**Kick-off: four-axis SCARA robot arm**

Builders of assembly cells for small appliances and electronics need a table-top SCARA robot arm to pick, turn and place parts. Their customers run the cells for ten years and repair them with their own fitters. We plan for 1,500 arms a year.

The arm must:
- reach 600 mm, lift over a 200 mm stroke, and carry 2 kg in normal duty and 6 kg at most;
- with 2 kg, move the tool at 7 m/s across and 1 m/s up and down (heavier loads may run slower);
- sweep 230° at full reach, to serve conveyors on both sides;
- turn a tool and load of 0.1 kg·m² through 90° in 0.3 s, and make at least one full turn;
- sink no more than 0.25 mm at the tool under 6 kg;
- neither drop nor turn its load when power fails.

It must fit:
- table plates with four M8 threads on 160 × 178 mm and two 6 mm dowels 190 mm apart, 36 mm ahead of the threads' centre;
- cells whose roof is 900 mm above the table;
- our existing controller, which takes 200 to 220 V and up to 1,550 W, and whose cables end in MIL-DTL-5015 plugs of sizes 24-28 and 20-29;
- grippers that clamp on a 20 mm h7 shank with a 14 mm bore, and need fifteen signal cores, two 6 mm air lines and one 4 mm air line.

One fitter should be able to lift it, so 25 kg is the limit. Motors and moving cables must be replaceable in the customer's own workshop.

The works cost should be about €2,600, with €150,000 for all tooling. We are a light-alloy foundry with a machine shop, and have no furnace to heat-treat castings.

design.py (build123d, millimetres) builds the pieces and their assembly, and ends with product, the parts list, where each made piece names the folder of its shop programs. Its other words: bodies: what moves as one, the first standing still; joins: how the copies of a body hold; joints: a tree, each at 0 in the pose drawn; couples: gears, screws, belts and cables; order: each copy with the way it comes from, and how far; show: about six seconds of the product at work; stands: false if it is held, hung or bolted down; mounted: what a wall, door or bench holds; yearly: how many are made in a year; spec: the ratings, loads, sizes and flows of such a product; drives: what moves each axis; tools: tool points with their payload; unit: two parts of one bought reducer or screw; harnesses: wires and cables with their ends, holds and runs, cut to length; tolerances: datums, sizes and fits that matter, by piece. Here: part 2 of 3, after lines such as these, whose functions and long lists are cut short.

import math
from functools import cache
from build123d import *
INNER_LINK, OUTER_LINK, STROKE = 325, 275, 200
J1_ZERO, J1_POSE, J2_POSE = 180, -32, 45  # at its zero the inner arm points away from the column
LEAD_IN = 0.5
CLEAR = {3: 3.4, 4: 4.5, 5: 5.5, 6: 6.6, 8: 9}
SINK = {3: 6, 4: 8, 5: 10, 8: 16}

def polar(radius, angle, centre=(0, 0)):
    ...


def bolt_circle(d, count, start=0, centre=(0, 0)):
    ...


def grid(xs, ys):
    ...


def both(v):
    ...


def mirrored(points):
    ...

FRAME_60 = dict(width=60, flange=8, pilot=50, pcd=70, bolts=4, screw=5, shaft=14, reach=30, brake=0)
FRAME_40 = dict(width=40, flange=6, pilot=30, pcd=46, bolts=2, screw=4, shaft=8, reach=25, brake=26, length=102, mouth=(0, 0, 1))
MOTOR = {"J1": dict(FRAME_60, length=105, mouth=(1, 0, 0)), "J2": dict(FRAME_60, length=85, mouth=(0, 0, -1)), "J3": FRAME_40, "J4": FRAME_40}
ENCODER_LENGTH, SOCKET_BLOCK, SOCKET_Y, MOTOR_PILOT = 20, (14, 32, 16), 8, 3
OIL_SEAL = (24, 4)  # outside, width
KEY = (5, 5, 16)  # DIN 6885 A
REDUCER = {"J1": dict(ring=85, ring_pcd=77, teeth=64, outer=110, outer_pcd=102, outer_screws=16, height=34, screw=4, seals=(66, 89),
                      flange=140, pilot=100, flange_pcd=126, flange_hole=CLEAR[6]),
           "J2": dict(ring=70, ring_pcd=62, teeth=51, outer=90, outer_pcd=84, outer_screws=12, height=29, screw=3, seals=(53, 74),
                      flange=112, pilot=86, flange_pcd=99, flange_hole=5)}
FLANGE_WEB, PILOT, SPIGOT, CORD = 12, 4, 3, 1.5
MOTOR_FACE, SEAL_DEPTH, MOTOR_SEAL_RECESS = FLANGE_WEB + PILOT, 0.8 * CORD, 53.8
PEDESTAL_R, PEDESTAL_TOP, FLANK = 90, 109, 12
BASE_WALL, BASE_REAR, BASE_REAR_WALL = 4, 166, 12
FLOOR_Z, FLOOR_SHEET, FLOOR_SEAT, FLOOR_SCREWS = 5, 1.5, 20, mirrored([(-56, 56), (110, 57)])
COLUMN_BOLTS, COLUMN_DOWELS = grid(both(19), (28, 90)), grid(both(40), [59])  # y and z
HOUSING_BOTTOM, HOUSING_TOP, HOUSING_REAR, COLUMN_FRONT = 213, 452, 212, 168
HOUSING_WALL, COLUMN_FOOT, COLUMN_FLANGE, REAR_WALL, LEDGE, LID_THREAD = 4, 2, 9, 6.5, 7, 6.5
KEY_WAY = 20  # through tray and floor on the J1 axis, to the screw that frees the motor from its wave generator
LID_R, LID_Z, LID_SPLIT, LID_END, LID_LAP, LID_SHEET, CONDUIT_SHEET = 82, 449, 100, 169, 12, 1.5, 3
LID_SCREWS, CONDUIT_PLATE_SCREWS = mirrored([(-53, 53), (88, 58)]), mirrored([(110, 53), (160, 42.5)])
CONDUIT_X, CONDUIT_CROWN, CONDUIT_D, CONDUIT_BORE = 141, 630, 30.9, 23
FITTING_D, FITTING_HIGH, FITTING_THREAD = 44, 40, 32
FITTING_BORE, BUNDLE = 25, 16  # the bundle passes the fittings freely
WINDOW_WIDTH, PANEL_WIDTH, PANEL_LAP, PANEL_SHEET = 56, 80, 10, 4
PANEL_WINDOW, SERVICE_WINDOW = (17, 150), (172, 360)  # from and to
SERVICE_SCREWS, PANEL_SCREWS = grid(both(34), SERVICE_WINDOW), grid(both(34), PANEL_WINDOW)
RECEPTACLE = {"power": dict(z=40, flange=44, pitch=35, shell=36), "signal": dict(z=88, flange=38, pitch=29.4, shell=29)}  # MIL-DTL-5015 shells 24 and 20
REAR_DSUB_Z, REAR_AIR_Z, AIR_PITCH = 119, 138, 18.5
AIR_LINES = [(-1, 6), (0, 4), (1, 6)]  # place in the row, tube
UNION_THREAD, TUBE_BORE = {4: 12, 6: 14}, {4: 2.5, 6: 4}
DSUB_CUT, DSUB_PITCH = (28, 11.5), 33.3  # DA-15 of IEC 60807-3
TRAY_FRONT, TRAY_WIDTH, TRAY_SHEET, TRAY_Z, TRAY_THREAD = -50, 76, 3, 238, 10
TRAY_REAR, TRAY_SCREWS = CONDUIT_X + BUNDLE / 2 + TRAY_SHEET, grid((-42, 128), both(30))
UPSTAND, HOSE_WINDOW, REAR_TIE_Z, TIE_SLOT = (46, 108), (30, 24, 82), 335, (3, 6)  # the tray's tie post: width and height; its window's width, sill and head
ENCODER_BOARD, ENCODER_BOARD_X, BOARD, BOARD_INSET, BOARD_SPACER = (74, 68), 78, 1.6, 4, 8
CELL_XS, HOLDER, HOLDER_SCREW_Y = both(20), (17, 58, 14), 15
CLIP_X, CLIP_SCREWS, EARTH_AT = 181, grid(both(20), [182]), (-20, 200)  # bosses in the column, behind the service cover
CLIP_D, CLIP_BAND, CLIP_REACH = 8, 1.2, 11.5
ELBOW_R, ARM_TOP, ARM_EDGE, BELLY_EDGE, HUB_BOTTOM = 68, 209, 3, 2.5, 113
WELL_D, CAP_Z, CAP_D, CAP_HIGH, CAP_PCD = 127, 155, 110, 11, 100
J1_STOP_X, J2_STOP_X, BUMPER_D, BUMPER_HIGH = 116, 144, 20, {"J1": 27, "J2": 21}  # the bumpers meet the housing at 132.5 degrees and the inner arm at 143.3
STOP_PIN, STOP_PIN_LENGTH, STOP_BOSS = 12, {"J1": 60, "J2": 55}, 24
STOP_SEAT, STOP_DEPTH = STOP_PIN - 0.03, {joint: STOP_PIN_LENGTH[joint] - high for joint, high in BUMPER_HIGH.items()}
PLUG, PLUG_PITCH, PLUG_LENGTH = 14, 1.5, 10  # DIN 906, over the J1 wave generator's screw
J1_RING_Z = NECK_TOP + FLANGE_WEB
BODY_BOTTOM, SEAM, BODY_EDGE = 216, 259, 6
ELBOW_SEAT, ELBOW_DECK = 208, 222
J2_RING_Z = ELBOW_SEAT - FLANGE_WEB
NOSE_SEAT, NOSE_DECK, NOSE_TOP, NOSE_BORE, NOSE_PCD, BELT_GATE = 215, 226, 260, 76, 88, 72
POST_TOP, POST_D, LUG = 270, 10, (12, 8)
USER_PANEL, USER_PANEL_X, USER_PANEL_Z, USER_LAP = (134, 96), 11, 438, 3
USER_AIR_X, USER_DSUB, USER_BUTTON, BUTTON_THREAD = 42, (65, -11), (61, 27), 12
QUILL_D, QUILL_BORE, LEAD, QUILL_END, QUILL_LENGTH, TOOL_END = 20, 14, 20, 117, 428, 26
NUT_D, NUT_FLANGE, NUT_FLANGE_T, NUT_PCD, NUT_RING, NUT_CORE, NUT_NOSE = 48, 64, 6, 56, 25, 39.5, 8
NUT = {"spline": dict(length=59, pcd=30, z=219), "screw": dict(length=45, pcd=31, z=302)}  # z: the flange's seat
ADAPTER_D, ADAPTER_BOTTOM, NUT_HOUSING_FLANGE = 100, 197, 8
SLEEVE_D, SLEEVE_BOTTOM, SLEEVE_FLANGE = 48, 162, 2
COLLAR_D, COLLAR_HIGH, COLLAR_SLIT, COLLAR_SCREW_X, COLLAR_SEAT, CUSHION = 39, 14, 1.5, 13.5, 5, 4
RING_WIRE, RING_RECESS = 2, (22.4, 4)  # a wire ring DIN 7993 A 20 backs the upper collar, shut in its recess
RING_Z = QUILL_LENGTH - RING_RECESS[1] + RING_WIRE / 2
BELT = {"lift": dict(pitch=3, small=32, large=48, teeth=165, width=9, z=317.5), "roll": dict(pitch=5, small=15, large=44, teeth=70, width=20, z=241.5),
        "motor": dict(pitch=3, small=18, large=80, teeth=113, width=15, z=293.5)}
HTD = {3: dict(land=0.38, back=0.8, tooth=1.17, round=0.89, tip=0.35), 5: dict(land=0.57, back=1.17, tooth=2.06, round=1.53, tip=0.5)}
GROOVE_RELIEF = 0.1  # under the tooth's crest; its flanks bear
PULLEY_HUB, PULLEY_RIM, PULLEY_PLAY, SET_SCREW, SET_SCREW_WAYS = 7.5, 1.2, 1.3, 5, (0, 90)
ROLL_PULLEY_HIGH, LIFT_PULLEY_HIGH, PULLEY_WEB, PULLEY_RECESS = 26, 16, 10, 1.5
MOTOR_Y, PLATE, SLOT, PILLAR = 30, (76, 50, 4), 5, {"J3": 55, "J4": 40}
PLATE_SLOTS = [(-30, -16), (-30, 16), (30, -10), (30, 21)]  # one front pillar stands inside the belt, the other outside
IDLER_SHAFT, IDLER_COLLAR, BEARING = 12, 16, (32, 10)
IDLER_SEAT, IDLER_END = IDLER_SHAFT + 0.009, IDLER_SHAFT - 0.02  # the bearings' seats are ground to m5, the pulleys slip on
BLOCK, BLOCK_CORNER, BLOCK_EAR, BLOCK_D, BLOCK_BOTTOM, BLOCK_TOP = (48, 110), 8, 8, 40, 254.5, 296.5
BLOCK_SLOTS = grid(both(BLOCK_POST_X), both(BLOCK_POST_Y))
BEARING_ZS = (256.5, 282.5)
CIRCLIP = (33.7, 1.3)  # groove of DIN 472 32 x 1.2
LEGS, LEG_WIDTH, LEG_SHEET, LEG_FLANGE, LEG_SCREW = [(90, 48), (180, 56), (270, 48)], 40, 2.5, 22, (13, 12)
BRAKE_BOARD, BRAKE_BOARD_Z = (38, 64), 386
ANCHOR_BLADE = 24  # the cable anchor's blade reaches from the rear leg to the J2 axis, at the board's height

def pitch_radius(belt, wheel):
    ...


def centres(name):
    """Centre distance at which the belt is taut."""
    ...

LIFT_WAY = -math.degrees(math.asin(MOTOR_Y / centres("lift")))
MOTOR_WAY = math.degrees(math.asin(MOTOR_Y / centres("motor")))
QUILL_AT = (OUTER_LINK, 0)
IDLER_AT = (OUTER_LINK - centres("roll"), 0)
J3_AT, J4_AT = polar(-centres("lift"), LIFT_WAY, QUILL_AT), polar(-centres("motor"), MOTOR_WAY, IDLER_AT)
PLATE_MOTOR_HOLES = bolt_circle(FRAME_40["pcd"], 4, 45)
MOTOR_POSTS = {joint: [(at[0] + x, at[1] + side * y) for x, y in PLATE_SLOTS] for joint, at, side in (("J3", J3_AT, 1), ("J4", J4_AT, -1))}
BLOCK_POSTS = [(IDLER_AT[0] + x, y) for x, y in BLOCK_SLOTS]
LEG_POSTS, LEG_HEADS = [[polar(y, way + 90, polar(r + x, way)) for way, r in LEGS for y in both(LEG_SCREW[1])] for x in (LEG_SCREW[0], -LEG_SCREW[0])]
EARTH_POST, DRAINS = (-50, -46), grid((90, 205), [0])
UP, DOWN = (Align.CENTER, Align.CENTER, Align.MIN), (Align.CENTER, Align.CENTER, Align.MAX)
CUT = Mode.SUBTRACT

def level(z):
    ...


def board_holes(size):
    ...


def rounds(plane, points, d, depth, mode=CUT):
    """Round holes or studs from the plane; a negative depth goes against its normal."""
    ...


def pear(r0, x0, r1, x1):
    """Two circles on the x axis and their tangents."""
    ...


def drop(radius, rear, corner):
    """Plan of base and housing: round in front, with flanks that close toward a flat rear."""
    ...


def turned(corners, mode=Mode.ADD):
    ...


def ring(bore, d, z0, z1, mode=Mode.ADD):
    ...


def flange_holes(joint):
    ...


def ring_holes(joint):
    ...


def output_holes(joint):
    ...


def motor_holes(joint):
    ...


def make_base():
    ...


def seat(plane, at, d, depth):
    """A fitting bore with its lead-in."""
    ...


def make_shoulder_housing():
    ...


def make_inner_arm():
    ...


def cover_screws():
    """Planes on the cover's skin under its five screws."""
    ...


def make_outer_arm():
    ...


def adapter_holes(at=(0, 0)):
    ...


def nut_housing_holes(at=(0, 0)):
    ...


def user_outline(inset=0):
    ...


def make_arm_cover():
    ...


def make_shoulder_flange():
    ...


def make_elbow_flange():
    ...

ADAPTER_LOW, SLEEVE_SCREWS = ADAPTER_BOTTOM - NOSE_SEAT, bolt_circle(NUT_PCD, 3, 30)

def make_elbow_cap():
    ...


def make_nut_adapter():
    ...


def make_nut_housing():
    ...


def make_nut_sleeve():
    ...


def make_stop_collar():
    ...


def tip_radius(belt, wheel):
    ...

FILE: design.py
def pulley_section(belt, wheel):
    """Round HTD grooves with rounded tips, the first on +x."""
    form, tip = HTD[BELT[belt]["pitch"]], tip_radius(belt, wheel)
    with BuildSketch() as section:
        Circle(tip)
        with PolarLocations(tip - form["tooth"] - GROOVE_RELIEF + form["round"], BELT[belt][wheel]):
            Circle(form["round"], mode=CUT)
        fillet(section.vertices(), form["tip"])
    return section.sketch


PULLEY_BORE, PULLEY_SEAT = QUILL_D / 2 + 0.75, NUT_CORE / 2
ROLL_TIP, LIFT_TIP = tip_radius("roll", "large"), tip_radius("lift", "large")
ROLL_PULLEY_PROFILE = [(PULLEY_SEAT, -PULLEY_RECESS, 0.3), (NUT_D / 2 - 1, -PULLEY_RECESS, 0.3), (NUT_D / 2 - 1, 3), (ROLL_TIP, 3), (ROLL_TIP, ROLL_PULLEY_HIGH), (ROLL_TIP - 6, ROLL_PULLEY_HIGH, LEAD_IN),
                       (ROLL_TIP - 6, PULLEY_WEB, 1), (PULLEY_BORE, PULLEY_WEB), (PULLEY_BORE, 0), (PULLEY_SEAT, 0)]
LIFT_PULLEY_PROFILE = [(PULLEY_SEAT, -PULLEY_RECESS, 0.3), (LIFT_TIP, -PULLEY_RECESS), (LIFT_TIP, LIFT_PULLEY_HIGH), (PULLEY_BORE, LIFT_PULLEY_HIGH), (PULLEY_BORE, 0), (PULLEY_SEAT, 0)]


def nut_pulley(belt, profile, nut):
    """Turned from toothed pulley bar."""
    turned(profile)
    extrude(pulley_section(belt, "large"), ROLL_PULLEY_HIGH + 1, both=True, mode=Mode.INTERSECT)
    rounds(Plane.XY, bolt_circle(NUT[nut]["pcd"], 4), CLEAR[4], PULLEY_WEB)


def make_spline_nut_pulley():
    with BuildPart() as pulley:
        nut_pulley("roll", ROLL_PULLEY_PROFILE, "spline")
    return pulley.part


def make_screw_nut_pulley():
    with BuildPart() as pulley:
        nut_pulley("lift", LIFT_PULLEY_PROFILE, "screw")
        rounds(level(PULLEY_WEB), bolt_circle(NUT["screw"]["pcd"], 4), 7.5, LIFT_PULLEY_HIGH)
    return pulley.part


def pulley_middle(belt):
    """From a stock pulley's hub end to the middle of its teeth."""
    return PULLEY_HUB + PULLEY_RIM + (BELT[belt]["width"] + PULLEY_PLAY) / 2


IDLER_HUBS = [BELT["roll"]["z"] - pulley_middle("roll"), BELT["motor"]["z"] + pulley_middle("motor")]  # hub ends; the hubs point away from the bearings
IDLER_Z, IDLER_LENGTH, FLAT = 222.5, 87.5, (0.5, 6)
IDLER_STEPS = (BEARING_ZS[0] + BEARING[1] - IDLER_Z, BEARING_ZS[1] - IDLER_Z)
IDLER_SEATS = (IDLER_STEPS[0] - BEARING[1], IDLER_STEPS[1] + BEARING[1])
IDLER_PROFILE = [(0, 0), (IDLER_END / 2, 0, LEAD_IN), (IDLER_END / 2, IDLER_SEATS[0] - 1), (IDLER_SEAT / 2, IDLER_SEATS[0]), (IDLER_SEAT / 2, IDLER_STEPS[0]), (IDLER_COLLAR / 2, IDLER_STEPS[0]),
                 (IDLER_COLLAR / 2, IDLER_STEPS[1]), (IDLER_SEAT / 2, IDLER_STEPS[1]), (IDLER_SEAT / 2, IDLER_SEATS[1]), (IDLER_END / 2, IDLER_SEATS[1] + 1), (IDLER_END / 2, IDLER_LENGTH, LEAD_IN), (0, IDLER_LENGTH)]
SPACER_BORE, SPACER_D, SPACER_HIGH = BEARING[0] - 4, BEARING[0] - 0.2, IDLER_STEPS[1] - IDLER_STEPS[0]
SPACER_PROFILE = [(SPACER_BORE / 2, 0, 0.3), (SPACER_D / 2, 0, 0.3), (SPACER_D / 2, SPACER_HIGH, 0.3), (SPACER_BORE / 2, SPACER_HIGH, 0.3)]
IDLER_FLATS = [hub - way * PULLEY_HUB / 2 - IDLER_Z for hub, way in zip(IDLER_HUBS, both(1))]


def flats(radius, heights):
    with Locations(*[(radius, 0, z) for z in heights]):
        Box(2 * FLAT[0], 2 * radius, FLAT[1], mode=CUT)


def make_idler_shaft():
    with BuildPart() as shaft:
        turned(IDLER_PROFILE)
        flats(IDLER_SHAFT / 2, IDLER_FLATS)
    return shaft.part


def make_bearing_spacer():
    with BuildPart() as spacer:
        turned(SPACER_PROFILE)
    return spacer.part


def make_idler_block():
    """z = 0 is the underside of the ears."""
    low, high = BLOCK_BOTTOM - POST_TOP, BLOCK_TOP - POST_TOP
    with BuildPart() as block:
        with BuildSketch():
            RectangleRounded(*BLOCK, BLOCK_CORNER)
            with Locations(*BLOCK_SLOTS):
                SlotCenterToCenter(SLOT, CLEAR[5], mode=CUT)
        extrude(amount=BLOCK_EAR)
        rounds(level(low), [(0, 0)], BLOCK_D, high - low, Mode.ADD)
        rounds(level(low), [(0, 0)], BEARING[0] - 4, high - low)
        seat(level(high), (0, 0), BEARING[0], BEARING_ZS[0] - BLOCK_TOP)
        rounds(level(BEARING_ZS[1] + BEARING[1] - POST_TOP), [(0, 0)], *CIRCLIP)
    return block.part


# ---- Sheet pieces

def plate(outline, thickness, *holes):
    """A flat piece; each of holes is a diameter and its places."""
    with BuildPart() as flat:
        extrude(outline, thickness, dir=(0, 0, 1))
        for d, points in holes:
            rounds(Plane.XY, points, d, thickness)
    return flat.part


def make_motor_plate():
    with BuildSketch() as outline:
        with Locations((0, (PLATE_SLOTS[0][1] + PLATE_SLOTS[-1][1]) / 2)):
            RectangleRounded(*PLATE[:2], 6)
        with Locations(*PLATE_SLOTS):
            SlotCenterToCenter(SLOT - 1, CLEAR[5], mode=CUT)
    return plate(outline.sketch, PLATE[2], (FRAME_40["pilot"] + 0.3, [(0, 0)]), (4, PLATE_MOTOR_HOLES))


def make_floor_plate():
    return plate(drop(PEDESTAL_R - BASE_WALL - 0.5, BASE_REAR - BASE_REAR_WALL, 10), FLOOR_SHEET, (CLEAR[4], FLOOR_SCREWS))


def lid_outline(mode, gap):
    with BuildSketch() as outline:
        add(drop(LID_R - 1, LID_END, 5))
        with Locations((LID_SPLIT + gap, 0)):
            Rectangle(2 * LID_R, 2 * LID_R, align=(Align.MIN, Align.CENTER), mode=mode)
        fillet(outline.vertices().filter_by_position(Axis.X, LID_SPLIT - 1, LID_SPLIT + 1), 1.5)
    return outline.sketch


def make_battery_lid():
    return plate(lid_outline(CUT, -0.4), LID_SHEET, (CLEAR[4], LID_SCREWS))


def make_conduit_plate():
    return plate(lid_outline(Mode.INTERSECT, 0.4), CONDUIT_SHEET, (CLEAR[4], CONDUIT_PLATE_SCREWS), (FITTING_THREAD + 0.4, [(CONDUIT_X, 0)]))


def rear_outline(window):
    with BuildSketch() as outline:
        with Locations((0, sum(window) / 2)):
            RectangleRounded(PANEL_WIDTH, window[1] - window[0] + 2 * PANEL_LAP, 5)
    return outline.sketch


def make_service_cover():
    return plate(rear_outline(SERVICE_WINDOW), LID_SHEET, (CLEAR[4], SERVICE_SCREWS))


def receptacle_holes(kind, z=0):
    half = RECEPTACLE[kind]["pitch"] / 2
    return grid(both(half), (z - half, z + half))


def make_connector_panel():
    with BuildSketch() as outline:
        add(rear_outline(PANEL_WINDOW))
        with Locations((0, REAR_DSUB_Z)):
            RectangleRounded(*DSUB_CUT, 3, mode=CUT)
    return plate(outline.sketch, PANEL_SHEET, (CLEAR[4], PANEL_SCREWS), (3, grid(both(DSUB_PITCH / 2), [REAR_DSUB_Z])),
                 *[(size["shell"] + 0.5, [(0, size["z"])]) for size in RECEPTACLE.values()], *[(3, receptacle_holes(kind, size["z"])) for kind, size in RECEPTACLE.items()],
                 *[(UNION_THREAD[tube] + 0.3, [(k * AIR_PITCH, REAR_AIR_Z)]) for k, tube in AIR_LINES])


def make_user_panel():
    with BuildSketch() as outline:
        add(user_outline())
        with Locations(USER_DSUB):
            RectangleRounded(*DSUB_CUT, 3, rotation=90, mode=CUT)
    return plate(outline.sketch, PANEL_SHEET, (CLEAR[4] + 0.3, LEG_HEADS), (3, bolt_circle(DSUB_PITCH, 2, 90, USER_DSUB)), (FITTING_THREAD + 0.4, [(0, 0)]), (BUTTON_THREAD + 0.3, [USER_BUTTON]),
                 *[(UNION_THREAD[tube] + 0.3, [(USER_AIR_X, k * AIR_PITCH)]) for k, tube in AIR_LINES])


TRAY_SPACERS = [(ENCODER_BOARD_X + y, x) for x, y in board_holes(ENCODER_BOARD)]
HOLDER_SCREWS = grid(CELL_XS, both(HOLDER_SCREW_Y))


def angle_piece(foot, upstand, x, width, t):
    """Two flat outlines and the bend between them. The upstand's own x is its height, and its outer face lies at x."""
    with BuildPart() as piece:
        extrude(foot, t, dir=(0, 0, 1))
        extrude(Plane((x, 0, 0), x_dir=(0, 0, 1), z_dir=(-1, 0, 0)) * upstand, t, dir=(-1, 0, 0))
        with BuildSketch(Plane.XZ):
            with Locations((x - 2 * t, 2 * t)):
                Circle(2 * t)
                Circle(t, mode=CUT)
                Rectangle(2 * t, 2 * t, align=(Align.MIN, Align.MAX), mode=Mode.INTERSECT)
        extrude(amount=width / 2, both=True)
    return piece.part


def strip(x0, x1, width, corner, *holes):
    """An outline from x0 to x1, rounded at x1; each of holes is a diameter and its places."""
    with BuildSketch() as outline:
        with Locations(((x0 + x1) / 2, 0)):
            Rectangle(abs(x1 - x0), width)
        fillet(outline.vertices().sort_by_distance((x1, 0))[:2], corner)
        for d, points in holes:
            with Locations(*points):
                Circle(d / 2, mode=CUT)
    return outline.sketch


def tray_sheet():
    """The tray, and the post to which the arm's bundle and the rear panel's leads are tied."""
    t, (width, sill, head) = TRAY_SHEET, HOSE_WINDOW
    with BuildSketch() as deck:
        for end in (TRAY_FRONT, TRAY_SCREWS[-1][0] + 8):
            add(strip(ENCODER_BOARD_X, end, TRAY_WIDTH, 8, (CLEAR[4], TRAY_SCREWS), (3, TRAY_SPACERS + HOLDER_SCREWS), (KEY_WAY, [(0, 0)])))
        with Locations((TRAY_REAR - 2 * t, 0)):
            Rectangle(12, UPSTAND[0], align=(Align.MAX, Align.CENTER))
        with Locations((ENCODER_BOARD_X, 0)):
            RectangleRounded(76, 48, 8, mode=CUT)
    with BuildSketch() as post:
        add(strip(2 * t, UPSTAND[1], UPSTAND[0], 6))
        with Locations(((sill + head) / 2, 0)):
            RectangleRounded(head - sill, width, 6, mode=CUT)
        with Locations(*grid([REAR_TIE_Z - TRAY_Z], both(BUNDLE / 2))):
            RectangleRounded(*TIE_SLOT, 1, rotation=90, mode=CUT)
    return deck.sketch, post.sketch, TRAY_REAR, UPSTAND[0], t


def make_battery_tray():
    return angle_piece(*tray_sheet())


LEG_HIGH = USER_PANEL_Z - POST_TOP
LEG_SPACERS = [(y, BRAKE_BOARD_Z - POST_TOP + z) for y, z in board_holes(BRAKE_BOARD)]
TIE_BAR, TIE_BAR_Z = (88, 8), 61
LEG_WINDOWS, LEG_WINDOW, CLINCH_HOLE = (46, 120), (60, 16), {3: 4.2, 4: 5.4}


def make_bracket_leg():
    """A Z of sheet: the foot points along +x, the head along -x; the web's outer face is x = 0."""
    t = LEG_SHEET
    with BuildPart() as leg:
        with BuildSketch(Plane.XZ) as side:
            Polygon((-t, 0), (LEG_FLANGE, 0), (LEG_FLANGE, t), (0, t), (0, LEG_HIGH), (-LEG_FLANGE, LEG_HIGH), (-LEG_FLANGE, LEG_HIGH - t), (-t, LEG_HIGH - t), align=None)
            for corner, radius in (((-t, 0), 2 * t), ((0, t), t), ((0, LEG_HIGH), 2 * t), ((-t, LEG_HIGH - t), t)):
                fillet(side.vertices().sort_by_distance(corner)[0], radius)
        extrude(amount=LEG_WIDTH / 2, both=True)
        with BuildSketch(Plane.YZ):
            with Locations((0, TIE_BAR_Z)):
                RectangleRounded(*TIE_BAR, 3)
        extrude(amount=-t)
        rounds(Plane.XY, grid([LEG_SCREW[0]], both(LEG_SCREW[1])), CLEAR[4] + 0.3, t)
        rounds(level(LEG_HIGH), grid([-LEG_SCREW[0]], both(LEG_SCREW[1])), CLINCH_HOLE[4], -t)
        rounds(Plane.YZ, LEG_SPACERS, CLINCH_HOLE[3], -t)
        with BuildSketch(Plane.YZ):
            with Locations(*grid([0], LEG_WINDOWS)):
                SlotOverall(*LEG_WINDOW, rotation=90)
        extrude(amount=-t, mode=CUT)
    return leg.part


ANCHOR_SCREWS = board_holes(BRAKE_BOARD)[:2]


def anchor_sheet():
    """The foot lies on the rear leg's web, the blade beside the bundle."""
    t, reach, (x, y) = LEG_SHEET, LEGS[1][1] - LEG_SHEET, ANCHOR_SCREWS[1]
    with BuildSketch() as foot:
        with Locations((x, 0)):
            SlotCenterToCenter(2 * y, 12, rotation=90)
            Rectangle(BUNDLE / 2 - t - x, ANCHOR_BLADE, align=(Align.MIN, Align.CENTER))
        fillet(foot.vertices().sort_by_distance((x, 0))[:2], 8)
        with Locations(*ANCHOR_SCREWS):
            Circle(CLEAR[3] / 2, mode=CUT)
    with BuildSketch() as blade:
        add(strip(2 * t, reach + BUNDLE / 2 + 5, ANCHOR_BLADE, 5))
        with Locations(*[(reach + side, 0) for side in both(BUNDLE / 2)]):
            RectangleRounded(*TIE_SLOT, 1, mode=CUT)
    return foot.sketch, blade.sketch, BUNDLE / 2 + t, ANCHOR_BLADE, t


def make_cable_anchor():
    return angle_piece(*anchor_sheet())


def bare_board(size):
    with BuildSketch() as outline:
        Rectangle(*size)
    return plate(outline.sketch, BOARD, (3.2, board_holes(size)))


def make_encoder_board():
    return bare_board(ENCODER_BOARD)


def make_brake_board():
    return bare_board(BRAKE_BOARD)


# ---- Bought units

def hexagon(across, z0, z1, mode=Mode.ADD):
    with BuildSketch(level(z0)) as outline:
        RegularPolygon(across / 2, 6, major_radius=False)
    extrude(outline.sketch, z1 - z0, mode=mode)


def stator_end(joint):
    return ENCODER_LENGTH + MOTOR[joint]["brake"] - MOTOR[joint]["length"]


def motor_sockets(joint):
    """Middle of the terminal block, and the mouths of the power and the encoder socket on it."""
    size = MOTOR[joint]
    middle = Vector(size["width"] / 2 + SOCKET_BLOCK[0] / 2, 0, stator_end(joint) + SOCKET_BLOCK[2] / 2)
    out = Vector(*[way * span / 2 for way, span in zip(size["mouth"], SOCKET_BLOCK)]) + Vector(2 * abs(size["mouth"][2]), 0, 0)
    return middle, [middle + out + Vector(0, y, 0) for y in both(SOCKET_Y)]


def motor_section(width, fluted=True):
    """The corner flutes make room for the screws."""
    with BuildSketch() as section:
        RectangleRounded(width, width, width / 10)
        if fluted:
            with Locations(*grid(both(width / 2), both(width / 2))):
                RectangleRounded(width / 4 + 6, width / 4 + 6, 4, mode=CUT)
    return section.sketch


def make_motor(joint):
    """The flange's face is z = 0, the shaft points up."""
    size = MOTOR[joint]
    width, back = size["width"], stator_end(joint)
    middle, mouths = motor_sockets(joint)
    with BuildPart() as motor:
        extrude(motor_section(width), -back, dir=(0, 0, -1))
        extrude(motor_section(width, False), size["flange"], dir=(0, 0, -1))
        turned([(0, 0), (size["pilot"] / 2, 0), (size["pilot"] / 2, MOTOR_PILOT, LEAD_IN), (0, MOTOR_PILOT)])
        rounds(Plane.XY, motor_holes(joint), CLEAR[size["screw"]], -size["flange"])
        rounds(level(MOTOR_PILOT), [(0, 0)], size["shaft"] + 0.1, back - MOTOR_PILOT)
        rounds(level(-14), [(0, 0)], width / 2 + 1, back + 24)
        if joint in REDUCER:
            rounds(level(MOTOR_PILOT), [(0, 0)], OIL_SEAL[0], -OIL_SEAL[1])
        with Locations(middle):
            Box(*SOCKET_BLOCK)
        for mouth, across in zip(mouths, (7.2, 13.2)):  # Micro-Fit 2x2 and 2x4
            with BuildSketch(Plane(mouth, x_dir=(0, 1, 0), z_dir=size["mouth"])):
                Rectangle(across, 7.2)
            extrude(amount=-6.2, mode=CUT)
    return motor.part


def make_oil_seal():
    """The lip faces the reducer's grease."""
    r, rim, low = FRAME_60["shaft"] / 2, OIL_SEAL[0] / 2, MOTOR_PILOT - OIL_SEAL[1]
    with BuildPart() as seal:
        turned([(r + 1, low), (rim, low), (rim, MOTOR_PILOT), (rim - 1.2, MOTOR_PILOT), (rim - 1.2, low + 1.2), (r + 2, low + 1.2), (r + 1.5, MOTOR_PILOT - 0.5), (r + 0.5, MOTOR_PILOT - 0.5), (r, MOTOR_PILOT - 1.2)])
    return seal.part


def make_brake(joint):
    """The motor's spring-applied brake, between stator and encoder."""
    size = MOTOR[joint]
    with BuildPart() as brake:
        extrude(level(stator_end(joint)) * motor_section(size["width"]), size["brake"], dir=(0, 0, -1))
        rounds(level(stator_end(joint)), [(0, 0)], size["shaft"] + 0.1, -size["brake"])
    return brake.part


def make_encoder(joint):
    size = MOTOR[joint]
    with BuildPart() as cap:
        with BuildSketch(level(-size["length"])) as outline:
            Rectangle(size["width"] - 1, size["width"] - 1)
            chamfer(outline.vertices(), size["width"] / 5 + 5)
        extrude(amount=ENCODER_LENGTH)
        chamfer(cap.edges().group_by(Axis.Z)[0], 2)
    return cap.part


def key_shape(mode=Mode.ADD):
    """The round-ended key on the +x side of a 60 frame's shaft."""
    with BuildSketch(Plane.YZ.offset(FRAME_60["shaft"] / 2 - 0.6 * KEY[1])) as outline:
        with Locations((0, FRAME_60["reach"] - 2 - KEY[2] / 2)):
            SlotOverall(KEY[2], KEY[0], rotation=90)
    extrude(outline.sketch, KEY[1], mode=mode)


PLATE_TOP = {joint: POST_TOP + high + PLATE[2] for joint, high in PILLAR.items()}
MOTOR_HUBS = {"J3": BELT["lift"]["z"] - pulley_middle("lift"), "J4": IDLER_HUBS[1]}  # hub ends; J3's points down, J4's up
MOTOR_FLATS = {"J3": MOTOR_HUBS["J3"] + PULLEY_HUB / 2, "J4": MOTOR_HUBS["J4"] - PULLEY_HUB / 2}


def make_key():
    with BuildPart() as piece:
        key_shape()
    return piece.part


def make_rotor(joint):
    size = MOTOR[joint]
    r, drum, back, tail = size["shaft"] / 2, size["width"] / 4, stator_end(joint) + 10.2, ENCODER_LENGTH + 0.5 - size["length"]
    with BuildPart() as rotor:
        turned([(0, tail), (r, tail), (r, back), (drum, back), (drum, -14.2), (r, -14.2), (r, size["reach"], LEAD_IN), (0, size["reach"])])
        if joint in REDUCER:
            key_shape(CUT)
            rounds(level(size["reach"]), [(0, 0)], 5, -10)
        else:
            flats(r, [PLATE_TOP[joint] - MOTOR_FLATS[joint]])
    return rotor.part


def seal_groove(bore, z0, z1):
    ring(bore - 0.6, bore + 2 * CORD + 0.6, z0, z1, CUT)


def make_circular_spline(joint):
    """With the inner ring of the crossed roller bearing."""
    size = REDUCER[joint]
    with BuildPart() as spline:
        turned([(size["teeth"] / 2 + 0.1, 0), (size["ring"] / 2, 0, LEAD_IN), (size["ring"] / 2, size["height"] - 3.2), (size["teeth"] / 2 + 0.1, size["height"] - 3.2)])
        rounds(Plane.XY, ring_holes(joint), size["screw"], 11)
        seal_groove(size["seals"][0], 0, SEAL_DEPTH)
    return spline.part


def make_flexspline(joint):
    """With the outer ring of the crossed roller bearing."""
    size = REDUCER[joint]
    r, inner, outer, top = size["teeth"] / 2, size["ring"] / 2 + 0.1, size["outer"] / 2, size["height"]
    with BuildPart() as spline:
        turned([(r - 0.8, 1), (r, 1), (r, top - 3), (inner, top - 3), (inner, 12), (outer, 12, LEAD_IN), (outer, top, LEAD_IN), (inner, top), (inner, top - 2), (r - 0.8, top - 2)])
        rounds(level(top), output_holes(joint), size["screw"], -13)
        seal_groove(size["seals"][1], top - SEAL_DEPTH, top)
    return spline.part


WAVE_SEAT, WAVE_WEB = FRAME_60["reach"] - MOTOR_FACE, 4


def make_wave_generator(joint):
    r, bore = REDUCER[joint]["teeth"] / 2 - 0.9, FRAME_60["shaft"] / 2
    with BuildPart() as wave:
        turned([(bore, -5), (13, -5), (13, 2), (r, 2), (r, 11), (13, 11), (13, WAVE_SEAT + WAVE_WEB), (CLEAR[5] / 2, WAVE_SEAT + WAVE_WEB), (CLEAR[5] / 2, WAVE_SEAT), (bore, WAVE_SEAT)])
        with Locations((bore, 0, WAVE_SEAT)):
            Box(4.6, KEY[0], 20, align=DOWN, mode=CUT)
    return wave.part


def make_o_ring(bore):
    with BuildPart() as seal:
        Torus((bore + CORD) / 2, CORD / 2)
    return seal.part


def make_quill():
    """Ball screw spline shaft; z = 0 is the tool end, 20 h7 with a flat. All tracks run out at the upper end, where the screw nut is run on."""
    r, turns = QUILL_D / 2, (QUILL_LENGTH - TOOL_END - COLLAR_HIGH) // LEAD
    start = QUILL_LENGTH - turns * LEAD
    with BuildPart() as turn:  # one lead of the ball track
        with BuildSketch() as section:
            Circle(r)
            with Locations((r + 5.5, 0)):
                Circle(6.5, mode=CUT)
        add(Solid.extrude_linear_with_rotation(section.face(), (0, 0, 0), (0, 0, LEAD), 360))
    with BuildPart() as quill:
        turned([(0, 0), (r, 0, 1), (r, start), (0, start)])
        with Locations(*[(0, 0, start + k * LEAD) for k in range(turns)]):
            add(turn.part)
        rounds(Plane.XY, [(0, 0)], QUILL_BORE, QUILL_LENGTH)
        rounds(level(start - 4), bolt_circle(QUILL_D + 1.6, 3, 60), 3, QUILL_LENGTH)  # spline tracks
        with Locations((-r, 0, TOOL_END / 2)):
            Box(2, QUILL_D, 10, mode=CUT)
        turned([(r - 1.2, QUILL_LENGTH), (r + 1, QUILL_LENGTH - 1.6), (r + 1, QUILL_LENGTH)], CUT)  # lead-in
        with Locations((0, 0, RING_Z)):
            Torus(r, RING_WIRE / 2 + 0.05, mode=CUT)
    return quill.part


def make_nut_bearing():
    """Flanged outer ring of either nut; z = 0 is the flange's seat."""
    low, bore = NUT_FLANGE_T - NUT_RING, NUT_CORE / 2 + 0.1
    with BuildPart() as outer:
        turned([(bore, low), (NUT_D / 2, low, LEAD_IN), (NUT_D / 2, 0), (NUT_FLANGE / 2, 0), (NUT_FLANGE / 2, NUT_FLANGE_T, LEAD_IN), (bore, NUT_FLANGE_T)])
        rounds(Plane.XY, bolt_circle(NUT_PCD, 6), CLEAR[4], NUT_FLANGE_T)
    return outer.part


def make_nut(kind):
    low, bore = NUT_NOSE - NUT[kind]["length"], QUILL_D / 2 + 0.05
    with BuildPart() as nut:
        turned([(bore, low), (NUT_CORE / 2, low, LEAD_IN), (NUT_CORE / 2, NUT_NOSE, LEAD_IN), (bore, NUT_NOSE)])
        rounds(level(NUT_NOSE), bolt_circle(NUT[kind]["pcd"], 4), 4, -8)
    return nut.part


def make_stock_pulley(belt, wheel, bore):
    """Flanged pulley; the hub's end is z = 0, the first set screw points along +x. The large one has a web, and its hollow side goes over the idler block."""
    face, tip, low, hub = BELT[belt]["width"] + PULLEY_PLAY, tip_radius(belt, wheel), PULLEY_HUB + PULLEY_RIM, bore / 2 + SET_SCREW
    top = low + face + PULLEY_RIM
    with BuildPart() as pulley:
        turned([(0, 0), (hub, 0), (hub, PULLEY_HUB), (tip + 2, PULLEY_HUB), (tip + 2, low), (0, low)])
        extrude(level(low) * pulley_section(belt, wheel), face, dir=(0, 0, 1))
        rounds(level(low + face), [(0, 0)], 2 * (tip + 2), PULLEY_RIM, Mode.ADD)
        rounds(Plane.XY, [(0, 0)], bore, top)
        if wheel == "large":
            rounds(level(PULLEY_HUB + 5), [(0, 0)], 2 * (tip - 5), top)
        for angle in SET_SCREW_WAYS:
            rounds(Plane((0, 0, PULLEY_HUB / 2), z_dir=(*polar(1, angle), 0)), [(0, 0)], 4, hub)
    return pulley.part


def belt_mesh(name, groove):
    """Where the belt's first tooth lies along it, and the angle of a groove of the small pulley, if one of the large pulley lies at that angle."""
    r1, r2, span = pitch_radius(name, "small"), pitch_radius(name, "large"), centres(name)
    a = math.asin((r1 - r2) / span)
    first = (span * math.cos(a) + r2 * (math.pi / 2 - a - math.radians(groove))) % BELT[name]["pitch"]
    return first, math.degrees(math.pi / 2 - a - first / r1)


IDLER_TURN = belt_mesh("roll", 0)[1]
BELT_GROOVE = {"roll": 0, "lift": -LIFT_WAY, "motor": IDLER_TURN - MOTOR_WAY}


def make_belt(name):
    """Round the small pulley at the origin and the large one on +x."""
    belt, span, first = BELT[name], centres(name), belt_mesh(name, BELT_GROOVE[name])[0]
    form, r1, r2 = HTD[belt["pitch"]], pitch_radius(name, "small"), pitch_radius(name, "large")
    side = math.degrees(math.acos((r1 - r2) / span))
    run, wrap = span * math.sin(math.radians(side)), r2 * math.radians(2 * side)

    def along(s):
        """A place on the pitch line, and the way out from it."""
        s %= belt["teeth"] * belt["pitch"]
        if s < run:
            return polar(s, side - 90, polar(r1, side)), side
        if s < run + wrap:
            out = side - math.degrees((s - run) / r2)
            return polar(r2, out, (span, 0)), out
        if s < 2 * run + wrap:
            return polar(s - run - wrap, -side - 90, polar(r2, -side, (span, 0))), -side
        out = -side - math.degrees((s - 2 * run - wrap) / r1)
        return polar(r1, out), out

    r, flank = form["round"], form["tooth"] - form["round"]
    shape = [(-r - flank / 3, 0), (-r, flank), (0, form["tooth"]), (r, flank), (r + flank / 3, 0)]
    teeth = [[polar(u, out - 90, polar(-form["land"] - depth, out, at)) for u, depth in shape] for at, out in (along(first + k * belt["pitch"]) for k in range(belt["teeth"]))]
    inside = Wire([edge for (a, b, c, d, e), following in zip(teeth, teeth[1:] + teeth[:1])
                   for edge in (Edge.make_line(a, b), Edge.make_three_point_arc(b, c, d), Edge.make_line(d, e), Edge.make_line(e, following[0]))])
    with BuildPart() as loop:
        extrude(level(-belt["width"] / 2) * Face(pear(r1 + form["back"], 0, r2 + form["back"], span).wire(), [inside]), belt["width"], dir=(0, 0, 1))
    return loop.part


def make_ring(bore, d, high, edge=0):
    """Washers, bearing rings and buffers."""
    with BuildPart() as piece:
        turned([(r, z, edge) if edge else (r, z) for r, z in ((bore / 2, 0), (d / 2, 0), (d / 2, high), (bore / 2, high))])
    return piece.part


def make_circlip():
    eyes = mirrored([(CIRCLIP[0] / 2 - 4, 4.8)])
    with BuildPart() as clip:
        ring(CIRCLIP[0] - 5.6, CIRCLIP[0], 0, 1.2)
        rounds(Plane.XY, eyes, 5, 1.2, Mode.ADD)
        rounds(Plane.XY, eyes, 2.5, 1.2)
        Box(CIRCLIP[0], 5.3, 3, align=(Align.MIN, Align.CENTER, Align.CENTER), mode=CUT)
    return clip.part


def make_quill_ring():
    with BuildPart() as wire:
        Torus(QUILL_D / 2, RING_WIRE / 2)
        Box(QUILL_D, 3, 2 * RING_WIRE, align=(Align.MIN, Align.CENTER, Align.CENTER), mode=CUT)
    return wire.part


def make_bumper(joint):
    with BuildPart() as bumper:
        turned([(STOP_PIN / 2 - 0.1, 0, LEAD_IN), (BUMPER_D / 2, 0), (BUMPER_D / 2, BUMPER_HIGH[joint], 1), (STOP_PIN / 2 - 0.1, BUMPER_HIGH[joint])])
    return bumper.part


def make_hub_plug():
    with BuildPart() as plug:
        turned([(0, -PLUG_LENGTH), (PLUG / 2, -PLUG_LENGTH, 1), (PLUG / 2, 0, LEAD_IN), (0, 0)])
        hexagon(7, -5, 0, CUT)
    return plug.part


def make_pillar(size, across, length, stud):
    with BuildPart() as pillar:
        hexagon(across, 0, length)
        rounds(Plane.XY, [(0, 0)], size, -stud, Mode.ADD)
        rounds(level(length), [(0, 0)], size, -min(10, length - 2))
    return pillar.part

SWIVEL_R, SWIVEL_BEAD, SWIVEL_FLOOR, SWIVEL_PLAY = 17, (1, 12, 15), 2, 0.1  # the socket's shank, its bead (height, from, to) and lower end


def make_conduit_fitting():
    """The threaded body; z = 0 is the panel's face."""
    r, thread, bore, (bead, low, high) = FITTING_D / 2, FITTING_THREAD / 2, SWIVEL_R + SWIVEL_PLAY, SWIVEL_BEAD
    with BuildPart() as fitting:
        turned([(0, -11), (thread, -11), (thread, 0), (r - 3, 0), (r - 3, 10), (r - 1, 10), (r - 1, 19, 1), (0, 19)])
        hexagon(FITTING_D - 5, 0, 8)
        turned([(0, -11), (FITTING_BORE / 2 + 1.5, -11), (FITTING_BORE / 2, -9.5), (FITTING_BORE / 2, SWIVEL_FLOOR), (bore, SWIVEL_FLOOR), (bore, 19), (0, 19)], CUT)
        ring(2 * bore - 1, 2 * (bore + bead), low - SWIVEL_PLAY, high + SWIVEL_PLAY, CUT)
    return fitting.part


def make_conduit_swivel():
    """The socket that grips the conduit and turns in the body."""
    r, socket, (bead, low, high) = FITTING_D / 2, CONDUIT_D / 2, SWIVEL_BEAD
    with BuildPart() as swivel:
        turned([(socket, SWIVEL_FLOOR), (SWIVEL_R, SWIVEL_FLOOR), (SWIVEL_R, 19.5), (r - 3, 19.5), (r - 3, 23), (r, 23, 1), (r, FITTING_HIGH, 2), (socket, FITTING_HIGH, 1)])
        ring(2 * SWIVEL_R - 1, 2 * (SWIVEL_R + bead), low, high)
    return swivel.part


def make_lock_nut(thread, across, high):
    with BuildPart() as nut:
        hexagon(across, 0, high)
        rounds(Plane.XY, [(0, 0)], thread, high)
    return nut.part


UNION_DEPTH, DSUB_DEPTH, RECEPTACLE_DEPTH, BUTTON_DEPTH = 16, 5, 10, 20  # behind the panel's face


def make_air_union(tube):
    r, thread = tube / 2, UNION_THREAD[tube] / 2
    with BuildPart() as union:
        turned([(0, -UNION_DEPTH), (r + 2.5, -UNION_DEPTH), (r + 2.5, -12), (thread, -12), (thread, 7), (r + 1.5, 7), (r + 1.5, 9), (thread, 9), (thread, 11), (0, 11)])
        hexagon(2 * thread + 2, 0, 4)
        rounds(level(-UNION_DEPTH), [(0, 0)], tube, UNION_DEPTH + 11)
    return union.part


def make_dsub():
    with BuildPart() as socket:
        with BuildSketch():
            RectangleRounded(39.2, 12.5, 1)
        extrude(amount=1)
        with BuildSketch(level(-DSUB_DEPTH)) as shell:
            Trapezoid(25.4, 8, 80)
            fillet(shell.vertices(), 2)
        extrude(amount=12)
        rounds(Plane.XY, bolt_circle(DSUB_PITCH, 2), 3.2, 1)
        rounds(level(7), contacts("user"), 1.1, -4)
    return socket.part


def contacts(kind):
    return {"power": bolt_circle(24, 14) + bolt_circle(13, 8) + bolt_circle(4, 2), "signal": bolt_circle(19, 11) + bolt_circle(9, 5) + [(0, 0)],
            "user": [(2.74 * (k - 3.5), -1.42) for k in range(8)] + [(2.74 * (k - 3), 1.42) for k in range(7)]}[kind]


def make_receptacle(kind):
    size = RECEPTACLE[kind]
    r = size["shell"] / 2
    with BuildPart() as socket:
        with BuildSketch():
            RectangleRounded(size["flange"], size["flange"], 4)
        extrude(amount=3)
        turned([(0, -RECEPTACLE_DEPTH), (r, -RECEPTACLE_DEPTH), (r, 20, 1), (r - 2.5, 20), (r - 2.5, 6), (0, 6)])
        rounds(Plane.XY, receptacle_holes(kind), CLEAR[3], 3)
        rounds(level(6), contacts(kind), 1.6, 9, Mode.ADD)
        with Locations((0, r - 2.5, 6)):  # key
            Box(2, 2, 12, align=UP)
    return socket.part


def make_button():
    with BuildPart() as button:
        turned([(0, -BUTTON_DEPTH), (5, -BUTTON_DEPTH), (5, -14), (BUTTON_THREAD / 2, -14), (BUTTON_THREAD / 2, 0), (7, 0), (7, 6, 1), (4.5, 6), (4.5, 10, 1), (0, 10)])
    return button.part


CELL, HOLDER_FLOOR, CELL_Z = (14.3, 50.3), 1.5, 10.5  # IEC 60086 size AA


def make_cell_holder():
    with BuildPart() as holder:
        Box(*HOLDER, align=UP)
        rounds(Plane.XZ.offset(-CELL[1] / 2), [(0, CELL_Z)], *CELL)
        with Locations((0, 0, CELL_Z / 2)):  # finger cut-outs
            Box(HOLDER[0], 22, HOLDER[2], align=UP, mode=CUT)
        rounds(level(HOLDER_FLOOR), grid([0], both(HOLDER_SCREW_Y)), SINK[3], HOLDER[2])
        rounds(Plane.XY, grid([0], both(HOLDER_SCREW_Y)), CLEAR[3], HOLDER_FLOOR)
    return holder.part


def make_cell():
    with BuildPart() as cell:
        turned([(0, 0), (CELL[0] / 2, 0, LEAD_IN), (CELL[0] / 2, CELL[1] - 1.2, LEAD_IN), (2.5, CELL[1] - 1.2), (2.5, CELL[1]), (0, CELL[1])])
    return cell.part


def make_cable_clip():
    """The screw is at the origin, the cable runs along y on the -x side."""
    centre = [(-CLIP_REACH, CLIP_D / 2 + CLIP_BAND)]
    with BuildPart() as clip:
        with Locations((5, 0, 0)):
            Box(CLIP_REACH + 5, 10, 2 * CLIP_BAND, align=(Align.MAX, Align.CENTER, Align.MIN))
        rounds(Plane.XZ.offset(-5), centre, CLIP_D + 2 * CLIP_BAND, 10, Mode.ADD)
        rounds(Plane.XZ.offset(-5), centre, CLIP_D, 10)
        rounds(Plane.XY, [(0, 0)], 4.4, 2 * CLIP_BAND)
    return clip.part


def make_clinch_nut(size):
    rim, high = {3: (6.3, 1.5), 4: (7.9, 2)}[size]
    with BuildPart() as nut:
        turned([(size / 2, -0.9), (CLINCH_HOLE[size] / 2, -0.9), (CLINCH_HOLE[size] / 2, 0), (rim / 2, 0), (rim / 2, high), (size / 2, high)])
    return nut.part


def make_dowel(d, length):
    with BuildPart() as pin:
        turned([(0, 0), (d / 2, 0, d / 10), (d / 2, length, d / 10), (0, length)])
    return pin.part


@cache
def make_cap_screw(size, length):
    head, key = {3: (5.5, 2.5), 4: (7, 3), 5: (8.5, 4), 6: (10, 5), 8: (13, 6)}[size]
    with BuildPart() as screw:
        turned([(0, -length), (size / 2, -length, size / 10), (size / 2, 0), (head / 2, 0), (head / 2, size, size / 10), (0, size)])
        hexagon(key, 0.45 * size, size, CUT)
    return screw.part


@cache
def make_button_screw(size, length):
    with BuildPart() as screw:
        turned([(0, -length), (size / 2, -length, size / 10), (size / 2, 0), *[(r * size, z * size) for r, z in ((0.95, 0), (0.95, 0.08), (0.86, 0.22), (0.39, 0.55), (0, 0.55))]])
        hexagon((size + 1) / 2, 0.2 * size, size, CUT)
    return screw.part


def make_set_screw():
    with BuildPart() as screw:
        turned([(0, -SET_SCREW), (2, -SET_SCREW, LEAD_IN), (2, 0), (0, 0)])
        hexagon(2, -2, 0, CUT)
    return screw.part


# ---- Where everything stands

def on(frame, points, z=0, turn=Location()):
    return [frame * Pos(x, y, z) * turn for x, y in points]


def set_screws(shaft, d, z, hub_up):
    """The first bears on the shaft's flat, the second on its round."""
    return [shaft * Rot(0, 0, -angle if hub_up else angle) * Pos(d / 2 - flat + SET_SCREW, 0, z) * SIDEWAYS for angle, flat in zip(SET_SCREW_WAYS, (FLAT[0], 0))]


CENTRE, FLIP, SIDEWAYS = [(0, 0)], Rot(180, 0, 0), Rot(0, 90, 0)
TABLE = Location()
SHOULDER = Rot(0, 0, J1_ZERO + J1_POSE)
ELBOW_WELL = SHOULDER * Pos(INNER_LINK, 0, 0)
ELBOW = ELBOW_WELL * Rot(0, 0, J2_POSE)
NOSE = ELBOW * Pos(*QUILL_AT, 0)
UNIT = {"J1": Pos(0, 0, J1_RING_Z), "J2": ELBOW * Pos(0, 0, J2_RING_Z) * FLIP}
OUTPUT = {"J1": SHOULDER * Pos(0, 0, J1_RING_Z), "J2": ELBOW_WELL * Pos(0, 0, J2_RING_Z) * FLIP}
MOTOR_AT = {"J1": UNIT["J1"] * Pos(0, 0, -MOTOR_FACE), "J2": UNIT["J2"] * Pos(0, 0, -MOTOR_FACE),
            "J3": ELBOW * Pos(*J3_AT, PLATE_TOP["J3"]) * Rot(0, 0, 90) * FLIP, "J4": ELBOW * Pos(*J4_AT, PLATE_TOP["J4"]) * Rot(0, 0, -90) * FLIP}
SHAFT_AT = {j: ELBOW * Pos(*at, 0) * Rot(0, 0, way + belt_mesh(belt, BELT_GROOVE[belt])[1]) for j, at, way, belt in (("J3", J3_AT, LIFT_WAY, "lift"), ("J4", J4_AT, MOTOR_WAY, "motor"))}
IDLER = ELBOW * Pos(*IDLER_AT, 0)
IDLER_SHAFT_AT = IDLER * Rot(0, 0, IDLER_TURN)
ROTOR_AT = MOTOR_AT | {j: shaft * Pos(0, 0, PLATE_TOP[j]) * FLIP for j, shaft in SHAFT_AT.items()}
COLLARS = [NOSE * Pos(0, 0, z) * Rot(0, 0, 200) for z in (QUILL_END + TOOL_END, QUILL_END + QUILL_LENGTH - COLLAR_HIGH)]
LEG_AT = [ELBOW * Rot(0, 0, way) * Pos(r, 0, POST_TOP) for way, r in LEGS]
LEG_WEB, REAR_WEB = [leg * Plane((0, 0, BRAKE_BOARD_Z - POST_TOP), x_dir=(0, -1, 0), z_dir=(-1, 0, 0)).location for leg in LEG_AT[:2]]
USER = ELBOW * Pos(0, 0, USER_PANEL_Z + PANEL_SHEET)
REAR = Plane.YZ.offset(HOUSING_REAR + PANEL_SHEET).location
ROOF = Pos(0, 0, LID_Z)
SHELF = Pos(0, 0, TRAY_Z + TRAY_SHEET)
CLIPS = [Plane.YZ.offset(CLIP_X).location * Pos(*at, 0) * Rot(0, 0, turn) for at, turn in zip(CLIP_SCREWS, (0, 180))]
FITTINGS = [ROOF * Pos(CONDUIT_X, 0, CONDUIT_SHEET), USER]
DSUBS = [REAR * Pos(0, REAR_DSUB_Z, 0), USER * Pos(*USER_DSUB, 0) * Rot(0, 0, 90)]
UNIONS = {k: [REAR * Pos(k * AIR_PITCH, REAR_AIR_Z, 0) * Rot(0, 0, 90), USER * Pos(USER_AIR_X, k * AIR_PITCH, 0)] for k, _ in AIR_LINES}

PLACES = {
    "Base": [TABLE], "Shoulder housing": [TABLE], "Inner arm": [SHOULDER], "Outer arm": [ELBOW], "Arm cover": [ELBOW],
    "Cover screw": [ELBOW * plane.location for plane in cover_screws()],
    "Shoulder flange": [UNIT["J1"]], "Elbow flange": [UNIT["J2"]],
    "J1 flange screw": on(UNIT["J1"], flange_holes("J1"), SPIGOT),
    "J2 flange screw": on(ELBOW, flange_holes("J2"), ELBOW_DECK),
    "J1 output screw": on(SHOULDER, output_holes("J1"), ARM_TOP - 4.5),
    "J2 output screw": on(ELBOW_WELL, output_holes("J2"), CAP_Z, FLIP),
    "Elbow cap": on(ELBOW_WELL, CENTRE, CAP_Z),
    "Elbow cap screw": on(ELBOW_WELL, bolt_circle(CAP_PCD, 4, 45), CAP_Z - CAP_HIGH, FLIP),
    "J1 stop bumper": on(SHOULDER, [(J1_STOP_X, 0)], ARM_TOP),
    "J2 stop bumper": on(ELBOW, [(J2_STOP_X, 0)], BODY_BOTTOM, FLIP),
    "J1 stop pin": on(SHOULDER, [(J1_STOP_X, 0)], ARM_TOP - STOP_DEPTH["J1"]),
    "J2 stop pin": on(ELBOW, [(J2_STOP_X, 0)], BODY_BOTTOM + STOP_DEPTH["J2"], FLIP),
    "Hub plug": on(SHOULDER, CENTRE, ARM_TOP),
    "Floor plate": on(TABLE, CENTRE, FLOOR_Z - FLOOR_SHEET),
    "Floor plate screw": on(TABLE, FLOOR_SCREWS, FLOOR_Z - FLOOR_SHEET, FLIP),
    "Column dowel": on(Plane.YZ.location, COLUMN_DOWELS, BASE_REAR - 10),
    "Column bolt": on(Plane.YZ.location, COLUMN_BOLTS, BASE_REAR + COLUMN_FLANGE),
    "Service cover": on(REAR, CENTRE, -PANEL_SHEET), "Service cover screw": on(REAR, SERVICE_SCREWS, LID_SHEET - PANEL_SHEET),
    "Connector panel": on(REAR, CENTRE, -PANEL_SHEET), "Connector panel screw": on(REAR, PANEL_SCREWS),
    "Power receptacle": on(REAR, [(0, RECEPTACLE["power"]["z"])]),
    "Signal receptacle": on(REAR, [(0, RECEPTACLE["signal"]["z"])]),
    "Receptacle screw": on(REAR, [hole for kind, size in RECEPTACLE.items() for hole in receptacle_holes(kind, size["z"])], 3),
    "User socket": DSUBS, "Screwlock": [place for socket in DSUBS for place in on(socket, bolt_circle(DSUB_PITCH, 2), 1, Rot(0, 0, 90))],
    "Air union 6": UNIONS[-1] + UNIONS[1], "Air union 4": UNIONS[0],
    "Lock nut M14": [place * Pos(0, 0, -PANEL_SHEET) * FLIP for place in UNIONS[-1] + UNIONS[1]],
    "Lock nut M12": [place * Pos(0, 0, -PANEL_SHEET) * FLIP for place in UNIONS[0] + on(USER, [USER_BUTTON])],
    "Brake release button": on(USER, [USER_BUTTON]),
    "Conduit fitting": FITTINGS, "Conduit swivel": FITTINGS,
    "Lock nut M32": [place * Pos(0, 0, -sheet) * FLIP for place, sheet in zip(FITTINGS, (CONDUIT_SHEET, PANEL_SHEET))],
    "Battery lid": [ROOF], "Battery lid screw": on(ROOF, LID_SCREWS, LID_SHEET),
    "Conduit plate": [ROOF], "Conduit plate screw": on(ROOF, CONDUIT_PLATE_SCREWS, CONDUIT_SHEET),
    "Battery tray": on(TABLE, CENTRE, TRAY_Z), "Tray screw": on(SHELF, TRAY_SCREWS),
    "Board pillar": on(SHELF, TRAY_SPACERS), "Encoder board": on(SHELF, [(ENCODER_BOARD_X, 0)], BOARD_SPACER, Rot(0, 0, -90)),
    "Encoder board screw": on(SHELF, TRAY_SPACERS, BOARD_SPACER + BOARD),
    "Cell holder": on(SHELF, grid(CELL_XS, [0])), "Cell holder screw": on(SHELF, HOLDER_SCREWS, HOLDER_FLOOR),
    "Backup cell": on(SHELF, grid(CELL_XS, [CELL[1] / 2]), CELL_Z, Rot(90, 0, 0)),
    "Earth screw": on(Plane.YZ.location, [EARTH_AT], CLIP_X) + on(ELBOW, [EARTH_POST], POST_TOP),
    "Cable clip": CLIPS, "Cable clip screw": [clip * Pos(0, 0, 2 * CLIP_BAND) for clip in CLIPS],
    "Nut adapter": on(NOSE, CENTRE, NOSE_SEAT), "Nut adapter screw": on(NOSE, adapter_holes(), ADAPTER_BOTTOM + 5, FLIP),
    "Nut housing": on(NOSE, CENTRE, NOSE_TOP), "Nut housing screw": on(NOSE, nut_housing_holes(), NOSE_TOP + NUT_HOUSING_FLANGE),
    "Nut sleeve": on(NOSE, CENTRE, ADAPTER_BOTTOM), "Sleeve screw with thread lock": on(NOSE, SLEEVE_SCREWS, ADAPTER_BOTTOM - SLEEVE_FLANGE, FLIP),
    "Quill": on(NOSE, CENTRE, QUILL_END), "Quill ring": on(NOSE, CENTRE, QUILL_END + RING_Z), "Stop collar": COLLARS,
    "Collar screw": [place * Pos(COLLAR_SCREW_X, -COLLAR_SEAT, COLLAR_HIGH / 2) * Rot(90, 0, 0) for place in COLLARS],
    "Stop cushion": [COLLARS[0] * Pos(0, 0, COLLAR_HIGH), COLLARS[1] * Pos(0, 0, -CUSHION)],
    "Idler block": on(IDLER, CENTRE, POST_TOP), "Idler shaft": on(IDLER_SHAFT_AT, CENTRE, IDLER_Z),
    "Idler bearing inner": [IDLER * Pos(0, 0, z) for z in BEARING_ZS], "Idler bearing outer": [IDLER * Pos(0, 0, z) for z in BEARING_ZS],
    "Bearing spacer": on(IDLER, CENTRE, BEARING_ZS[0] + BEARING[1]),
    "Circlip": on(IDLER, CENTRE, BEARING_ZS[1] + BEARING[1] + 0.1),
    "Idler small pulley": on(IDLER_SHAFT_AT, CENTRE, IDLER_HUBS[0]), "Idler large pulley": on(IDLER_SHAFT_AT, CENTRE, IDLER_HUBS[1], FLIP),
    "Idler set screw": [place for z in IDLER_FLATS for place in set_screws(IDLER_SHAFT_AT, IDLER_SHAFT, IDLER_Z + z, z > IDLER_LENGTH / 2)],
    "Idler washer": on(ELBOW, BLOCK_POSTS, POST_TOP + BLOCK_EAR), "Idler screw": on(ELBOW, BLOCK_POSTS, POST_TOP + BLOCK_EAR + 1),
    "Roll belt": on(IDLER, CENTRE, BELT["roll"]["z"]),
    "Roll motor belt": on(ELBOW, [J4_AT], BELT["motor"]["z"], Rot(0, 0, MOTOR_WAY)),
    "Lift belt": on(ELBOW, [J3_AT], BELT["lift"]["z"], Rot(0, 0, LIFT_WAY)),
    "Motor plate": on(ELBOW, [J3_AT], PLATE_TOP["J3"] - PLATE[2]) + on(ELBOW, [J4_AT], PLATE_TOP["J4"], FLIP),
    **{name: [place for j, posts in MOTOR_POSTS.items() for place in on(ELBOW, posts, PLATE_TOP[j] + z)] for name, z in (("Motor plate washer", 0), ("Motor plate screw", 1))},
    "Bracket leg": LEG_AT, "Bracket screw with thread lock": on(ELBOW, LEG_POSTS, POST_TOP + LEG_SHEET),
    "Clinch nut": on(ELBOW, LEG_HEADS, USER_PANEL_Z - LEG_SHEET, FLIP),
    "Clinch standoff": on(LEG_WEB, board_holes(BRAKE_BOARD)), "Brake board": on(LEG_WEB, CENTRE, BOARD_SPACER),
    "Brake board screw": on(LEG_WEB, board_holes(BRAKE_BOARD), BOARD_SPACER + BOARD),
    "Cable anchor": on(REAR_WEB, CENTRE, LEG_SHEET), "Anchor nut": on(REAR_WEB, ANCHOR_SCREWS, 0, FLIP), "Anchor screw with thread lock": on(REAR_WEB, ANCHOR_SCREWS, 2 * LEG_SHEET),
    "User panel": on(USER, CENTRE, -PANEL_SHEET), "User panel screw with thread lock": on(USER, LEG_HEADS),
}
for j, size in MOTOR.items():
    PLACES |= {f"{j} motor": [MOTOR_AT[j]], f"{j} encoder": [MOTOR_AT[j]], f"{j} rotor": [ROTOR_AT[j]], f"{j} motor screw": on(MOTOR_AT[j], motor_holes(j), -size["flange"], FLIP)}
for j, size in REDUCER.items():
    PLACES |= {f"{j} circular spline": [UNIT[j]], f"{j} flexspline": [OUTPUT[j]], f"{j} wave generator": [UNIT[j]], f"{j} key": [MOTOR_AT[j]], f"{j} oil seal": [MOTOR_AT[j]],
               f"{j} input seal": on(UNIT[j], CENTRE, SEAL_DEPTH / 2), f"{j} output seal": on(UNIT[j], CENTRE, size["height"] - SEAL_DEPTH / 2),
               f"{j} motor seal": on(MOTOR_AT[j], CENTRE, SEAL_DEPTH / 2),
               f"{j} ring screw": on(UNIT[j], ring_holes(j), size["screw"] + 0.5 - MOTOR_FACE, FLIP),
               f"{j} shaft washer": on(UNIT[j], CENTRE, WAVE_SEAT + WAVE_WEB), f"{j} shaft screw": on(UNIT[j], CENTRE, WAVE_SEAT + WAVE_WEB + 1)}
for j, shaft in SHAFT_AT.items():
    hub_up = MOTOR_HUBS[j] > MOTOR_FLATS[j]
    PLACES |= {f"{j} brake": [MOTOR_AT[j]], f"{j} pillar": on(ELBOW, MOTOR_POSTS[j], POST_TOP),
               f"{j} motor pulley": on(shaft, CENTRE, MOTOR_HUBS[j], Rot(180 * hub_up, 0, 0)), f"{j} set screw": set_screws(shaft, FRAME_40["shaft"], MOTOR_FLATS[j], hub_up)}
for kind, size in NUT.items():
    nut, seated = f"{kind.capitalize()} nut", NOSE * Pos(0, 0, size["z"])
    PLACES |= {nut: [seated], f"{nut} bearing": [seated], f"{nut} flange screw": on(seated, bolt_circle(NUT_PCD, 6), NUT_FLANGE_T),
               f"{nut} pulley": on(seated, CENTRE, NUT_NOSE), f"{nut} pulley screw": on(seated, bolt_circle(size["pcd"], 4), NUT_NOSE + PULLEY_WEB)}

CAP_SCREWS = {  # ISO 4762: thread, length
    "J1 flange screw": (6, 25), "J2 flange screw": (5, 25), "J1 output screw": (4, 20), "J2 output screw": (3, 20), "J1 ring screw": (4, 20),
    "J2 ring screw": (3, 20), "J1 motor screw": (5, 16), "J2 motor screw": (5, 16), "J3 motor screw": (4, 10), "J4 motor screw": (4, 10),
    "J1 shaft screw": (5, 12), "J2 shaft screw": (5, 12), "Column bolt": (8, 20), "Tray screw": (4, 10),
    "Nut adapter screw": (4, 20), "Nut housing screw": (4, 16), "Collar screw": (4, 12), "Idler screw": (5, 16), "Motor plate screw": (5, 12),
    "Spline nut flange screw": (4, 12), "Screw nut flange screw": (4, 12), "Spline nut pulley screw": (4, 16), "Screw nut pulley screw": (4, 16),
}
BUTTON_SCREWS = {  # ISO 7380
    "Elbow cap screw": (3, 16), "Cover screw": (4, 10), "Floor plate screw": (4, 8), "Service cover screw": (4, 8), "Connector panel screw": (4, 10),
    "Battery lid screw": (4, 8), "Conduit plate screw": (4, 10), "Cable clip screw": (4, 8), "Bracket screw with thread lock": (4, 8), "User panel screw with thread lock": (4, 10),
    "Earth screw": (4, 6), "Receptacle screw": (3, 8), "Encoder board screw": (3, 6), "Cell holder screw": (3, 6),
    "Sleeve screw with thread lock": (3, 6), "Brake board screw": (3, 6), "Anchor screw with thread lock": (3, 8),
}


def placed(name, piece):
    return [place * piece for place in PLACES[name]]


def screws(name):
    return placed(name, make_cap_screw(*CAP_SCREWS[name]) if name in CAP_SCREWS else make_button_screw(*BUTTON_SCREWS[name]))


if __name__ == "__main__":
    assembly = Compound(children=[
        *placed("Base", make_base()),  # Base
        *placed("Shoulder housing", make_shoulder_housing()),  # Shoulder housing
        *placed("Inner arm", make_inner_arm()),  # Inner arm
        *placed("Outer arm", make_outer_arm()),  # Outer arm
        *placed("Arm cover", make_arm_cover()),  # Arm cover
        *placed("Shoulder flange", make_shoulder_flange()),  # Shoulder flange
        *placed("Elbow flange", make_elbow_flange()),  # Elbow flange
        *placed("Elbow cap", make_elbow_cap()),  # Elbow cap
        *placed("Nut adapter", make_nut_adapter()),  # Nut adapter
        *placed("Nut housing", make_nut_housing()),  # Nut housing
        *placed("Nut sleeve", make_nut_sleeve()),  # Nut sleeve
        *placed("Spline nut pulley", make_spline_nut_pulley()),  # Spline nut pulley
        *placed("Screw nut pulley", make_screw_nut_pulley()),  # Screw nut pulley
        *placed("Idler block", make_idler_block()),  # Idler block
        *placed("Idler shaft", make_idler_shaft()),  # Idler shaft
        *placed("Stop collar", make_stop_collar()),  # Stop collar
        *placed("Motor plate", make_motor_plate()),  # Motor plate
        *placed("Bracket leg", make_bracket_leg()),  # Bracket leg
        *placed("Cable anchor", make_cable_anchor()),  # Cable anchor
        *placed("User panel", make_user_panel()),  # User panel
        *placed("Connector panel", make_connector_panel()),  # Connector panel
        *placed("Conduit plate", make_conduit_plate()),  # Conduit plate
        *placed("Service cover", make_service_cover()),  # Service cover
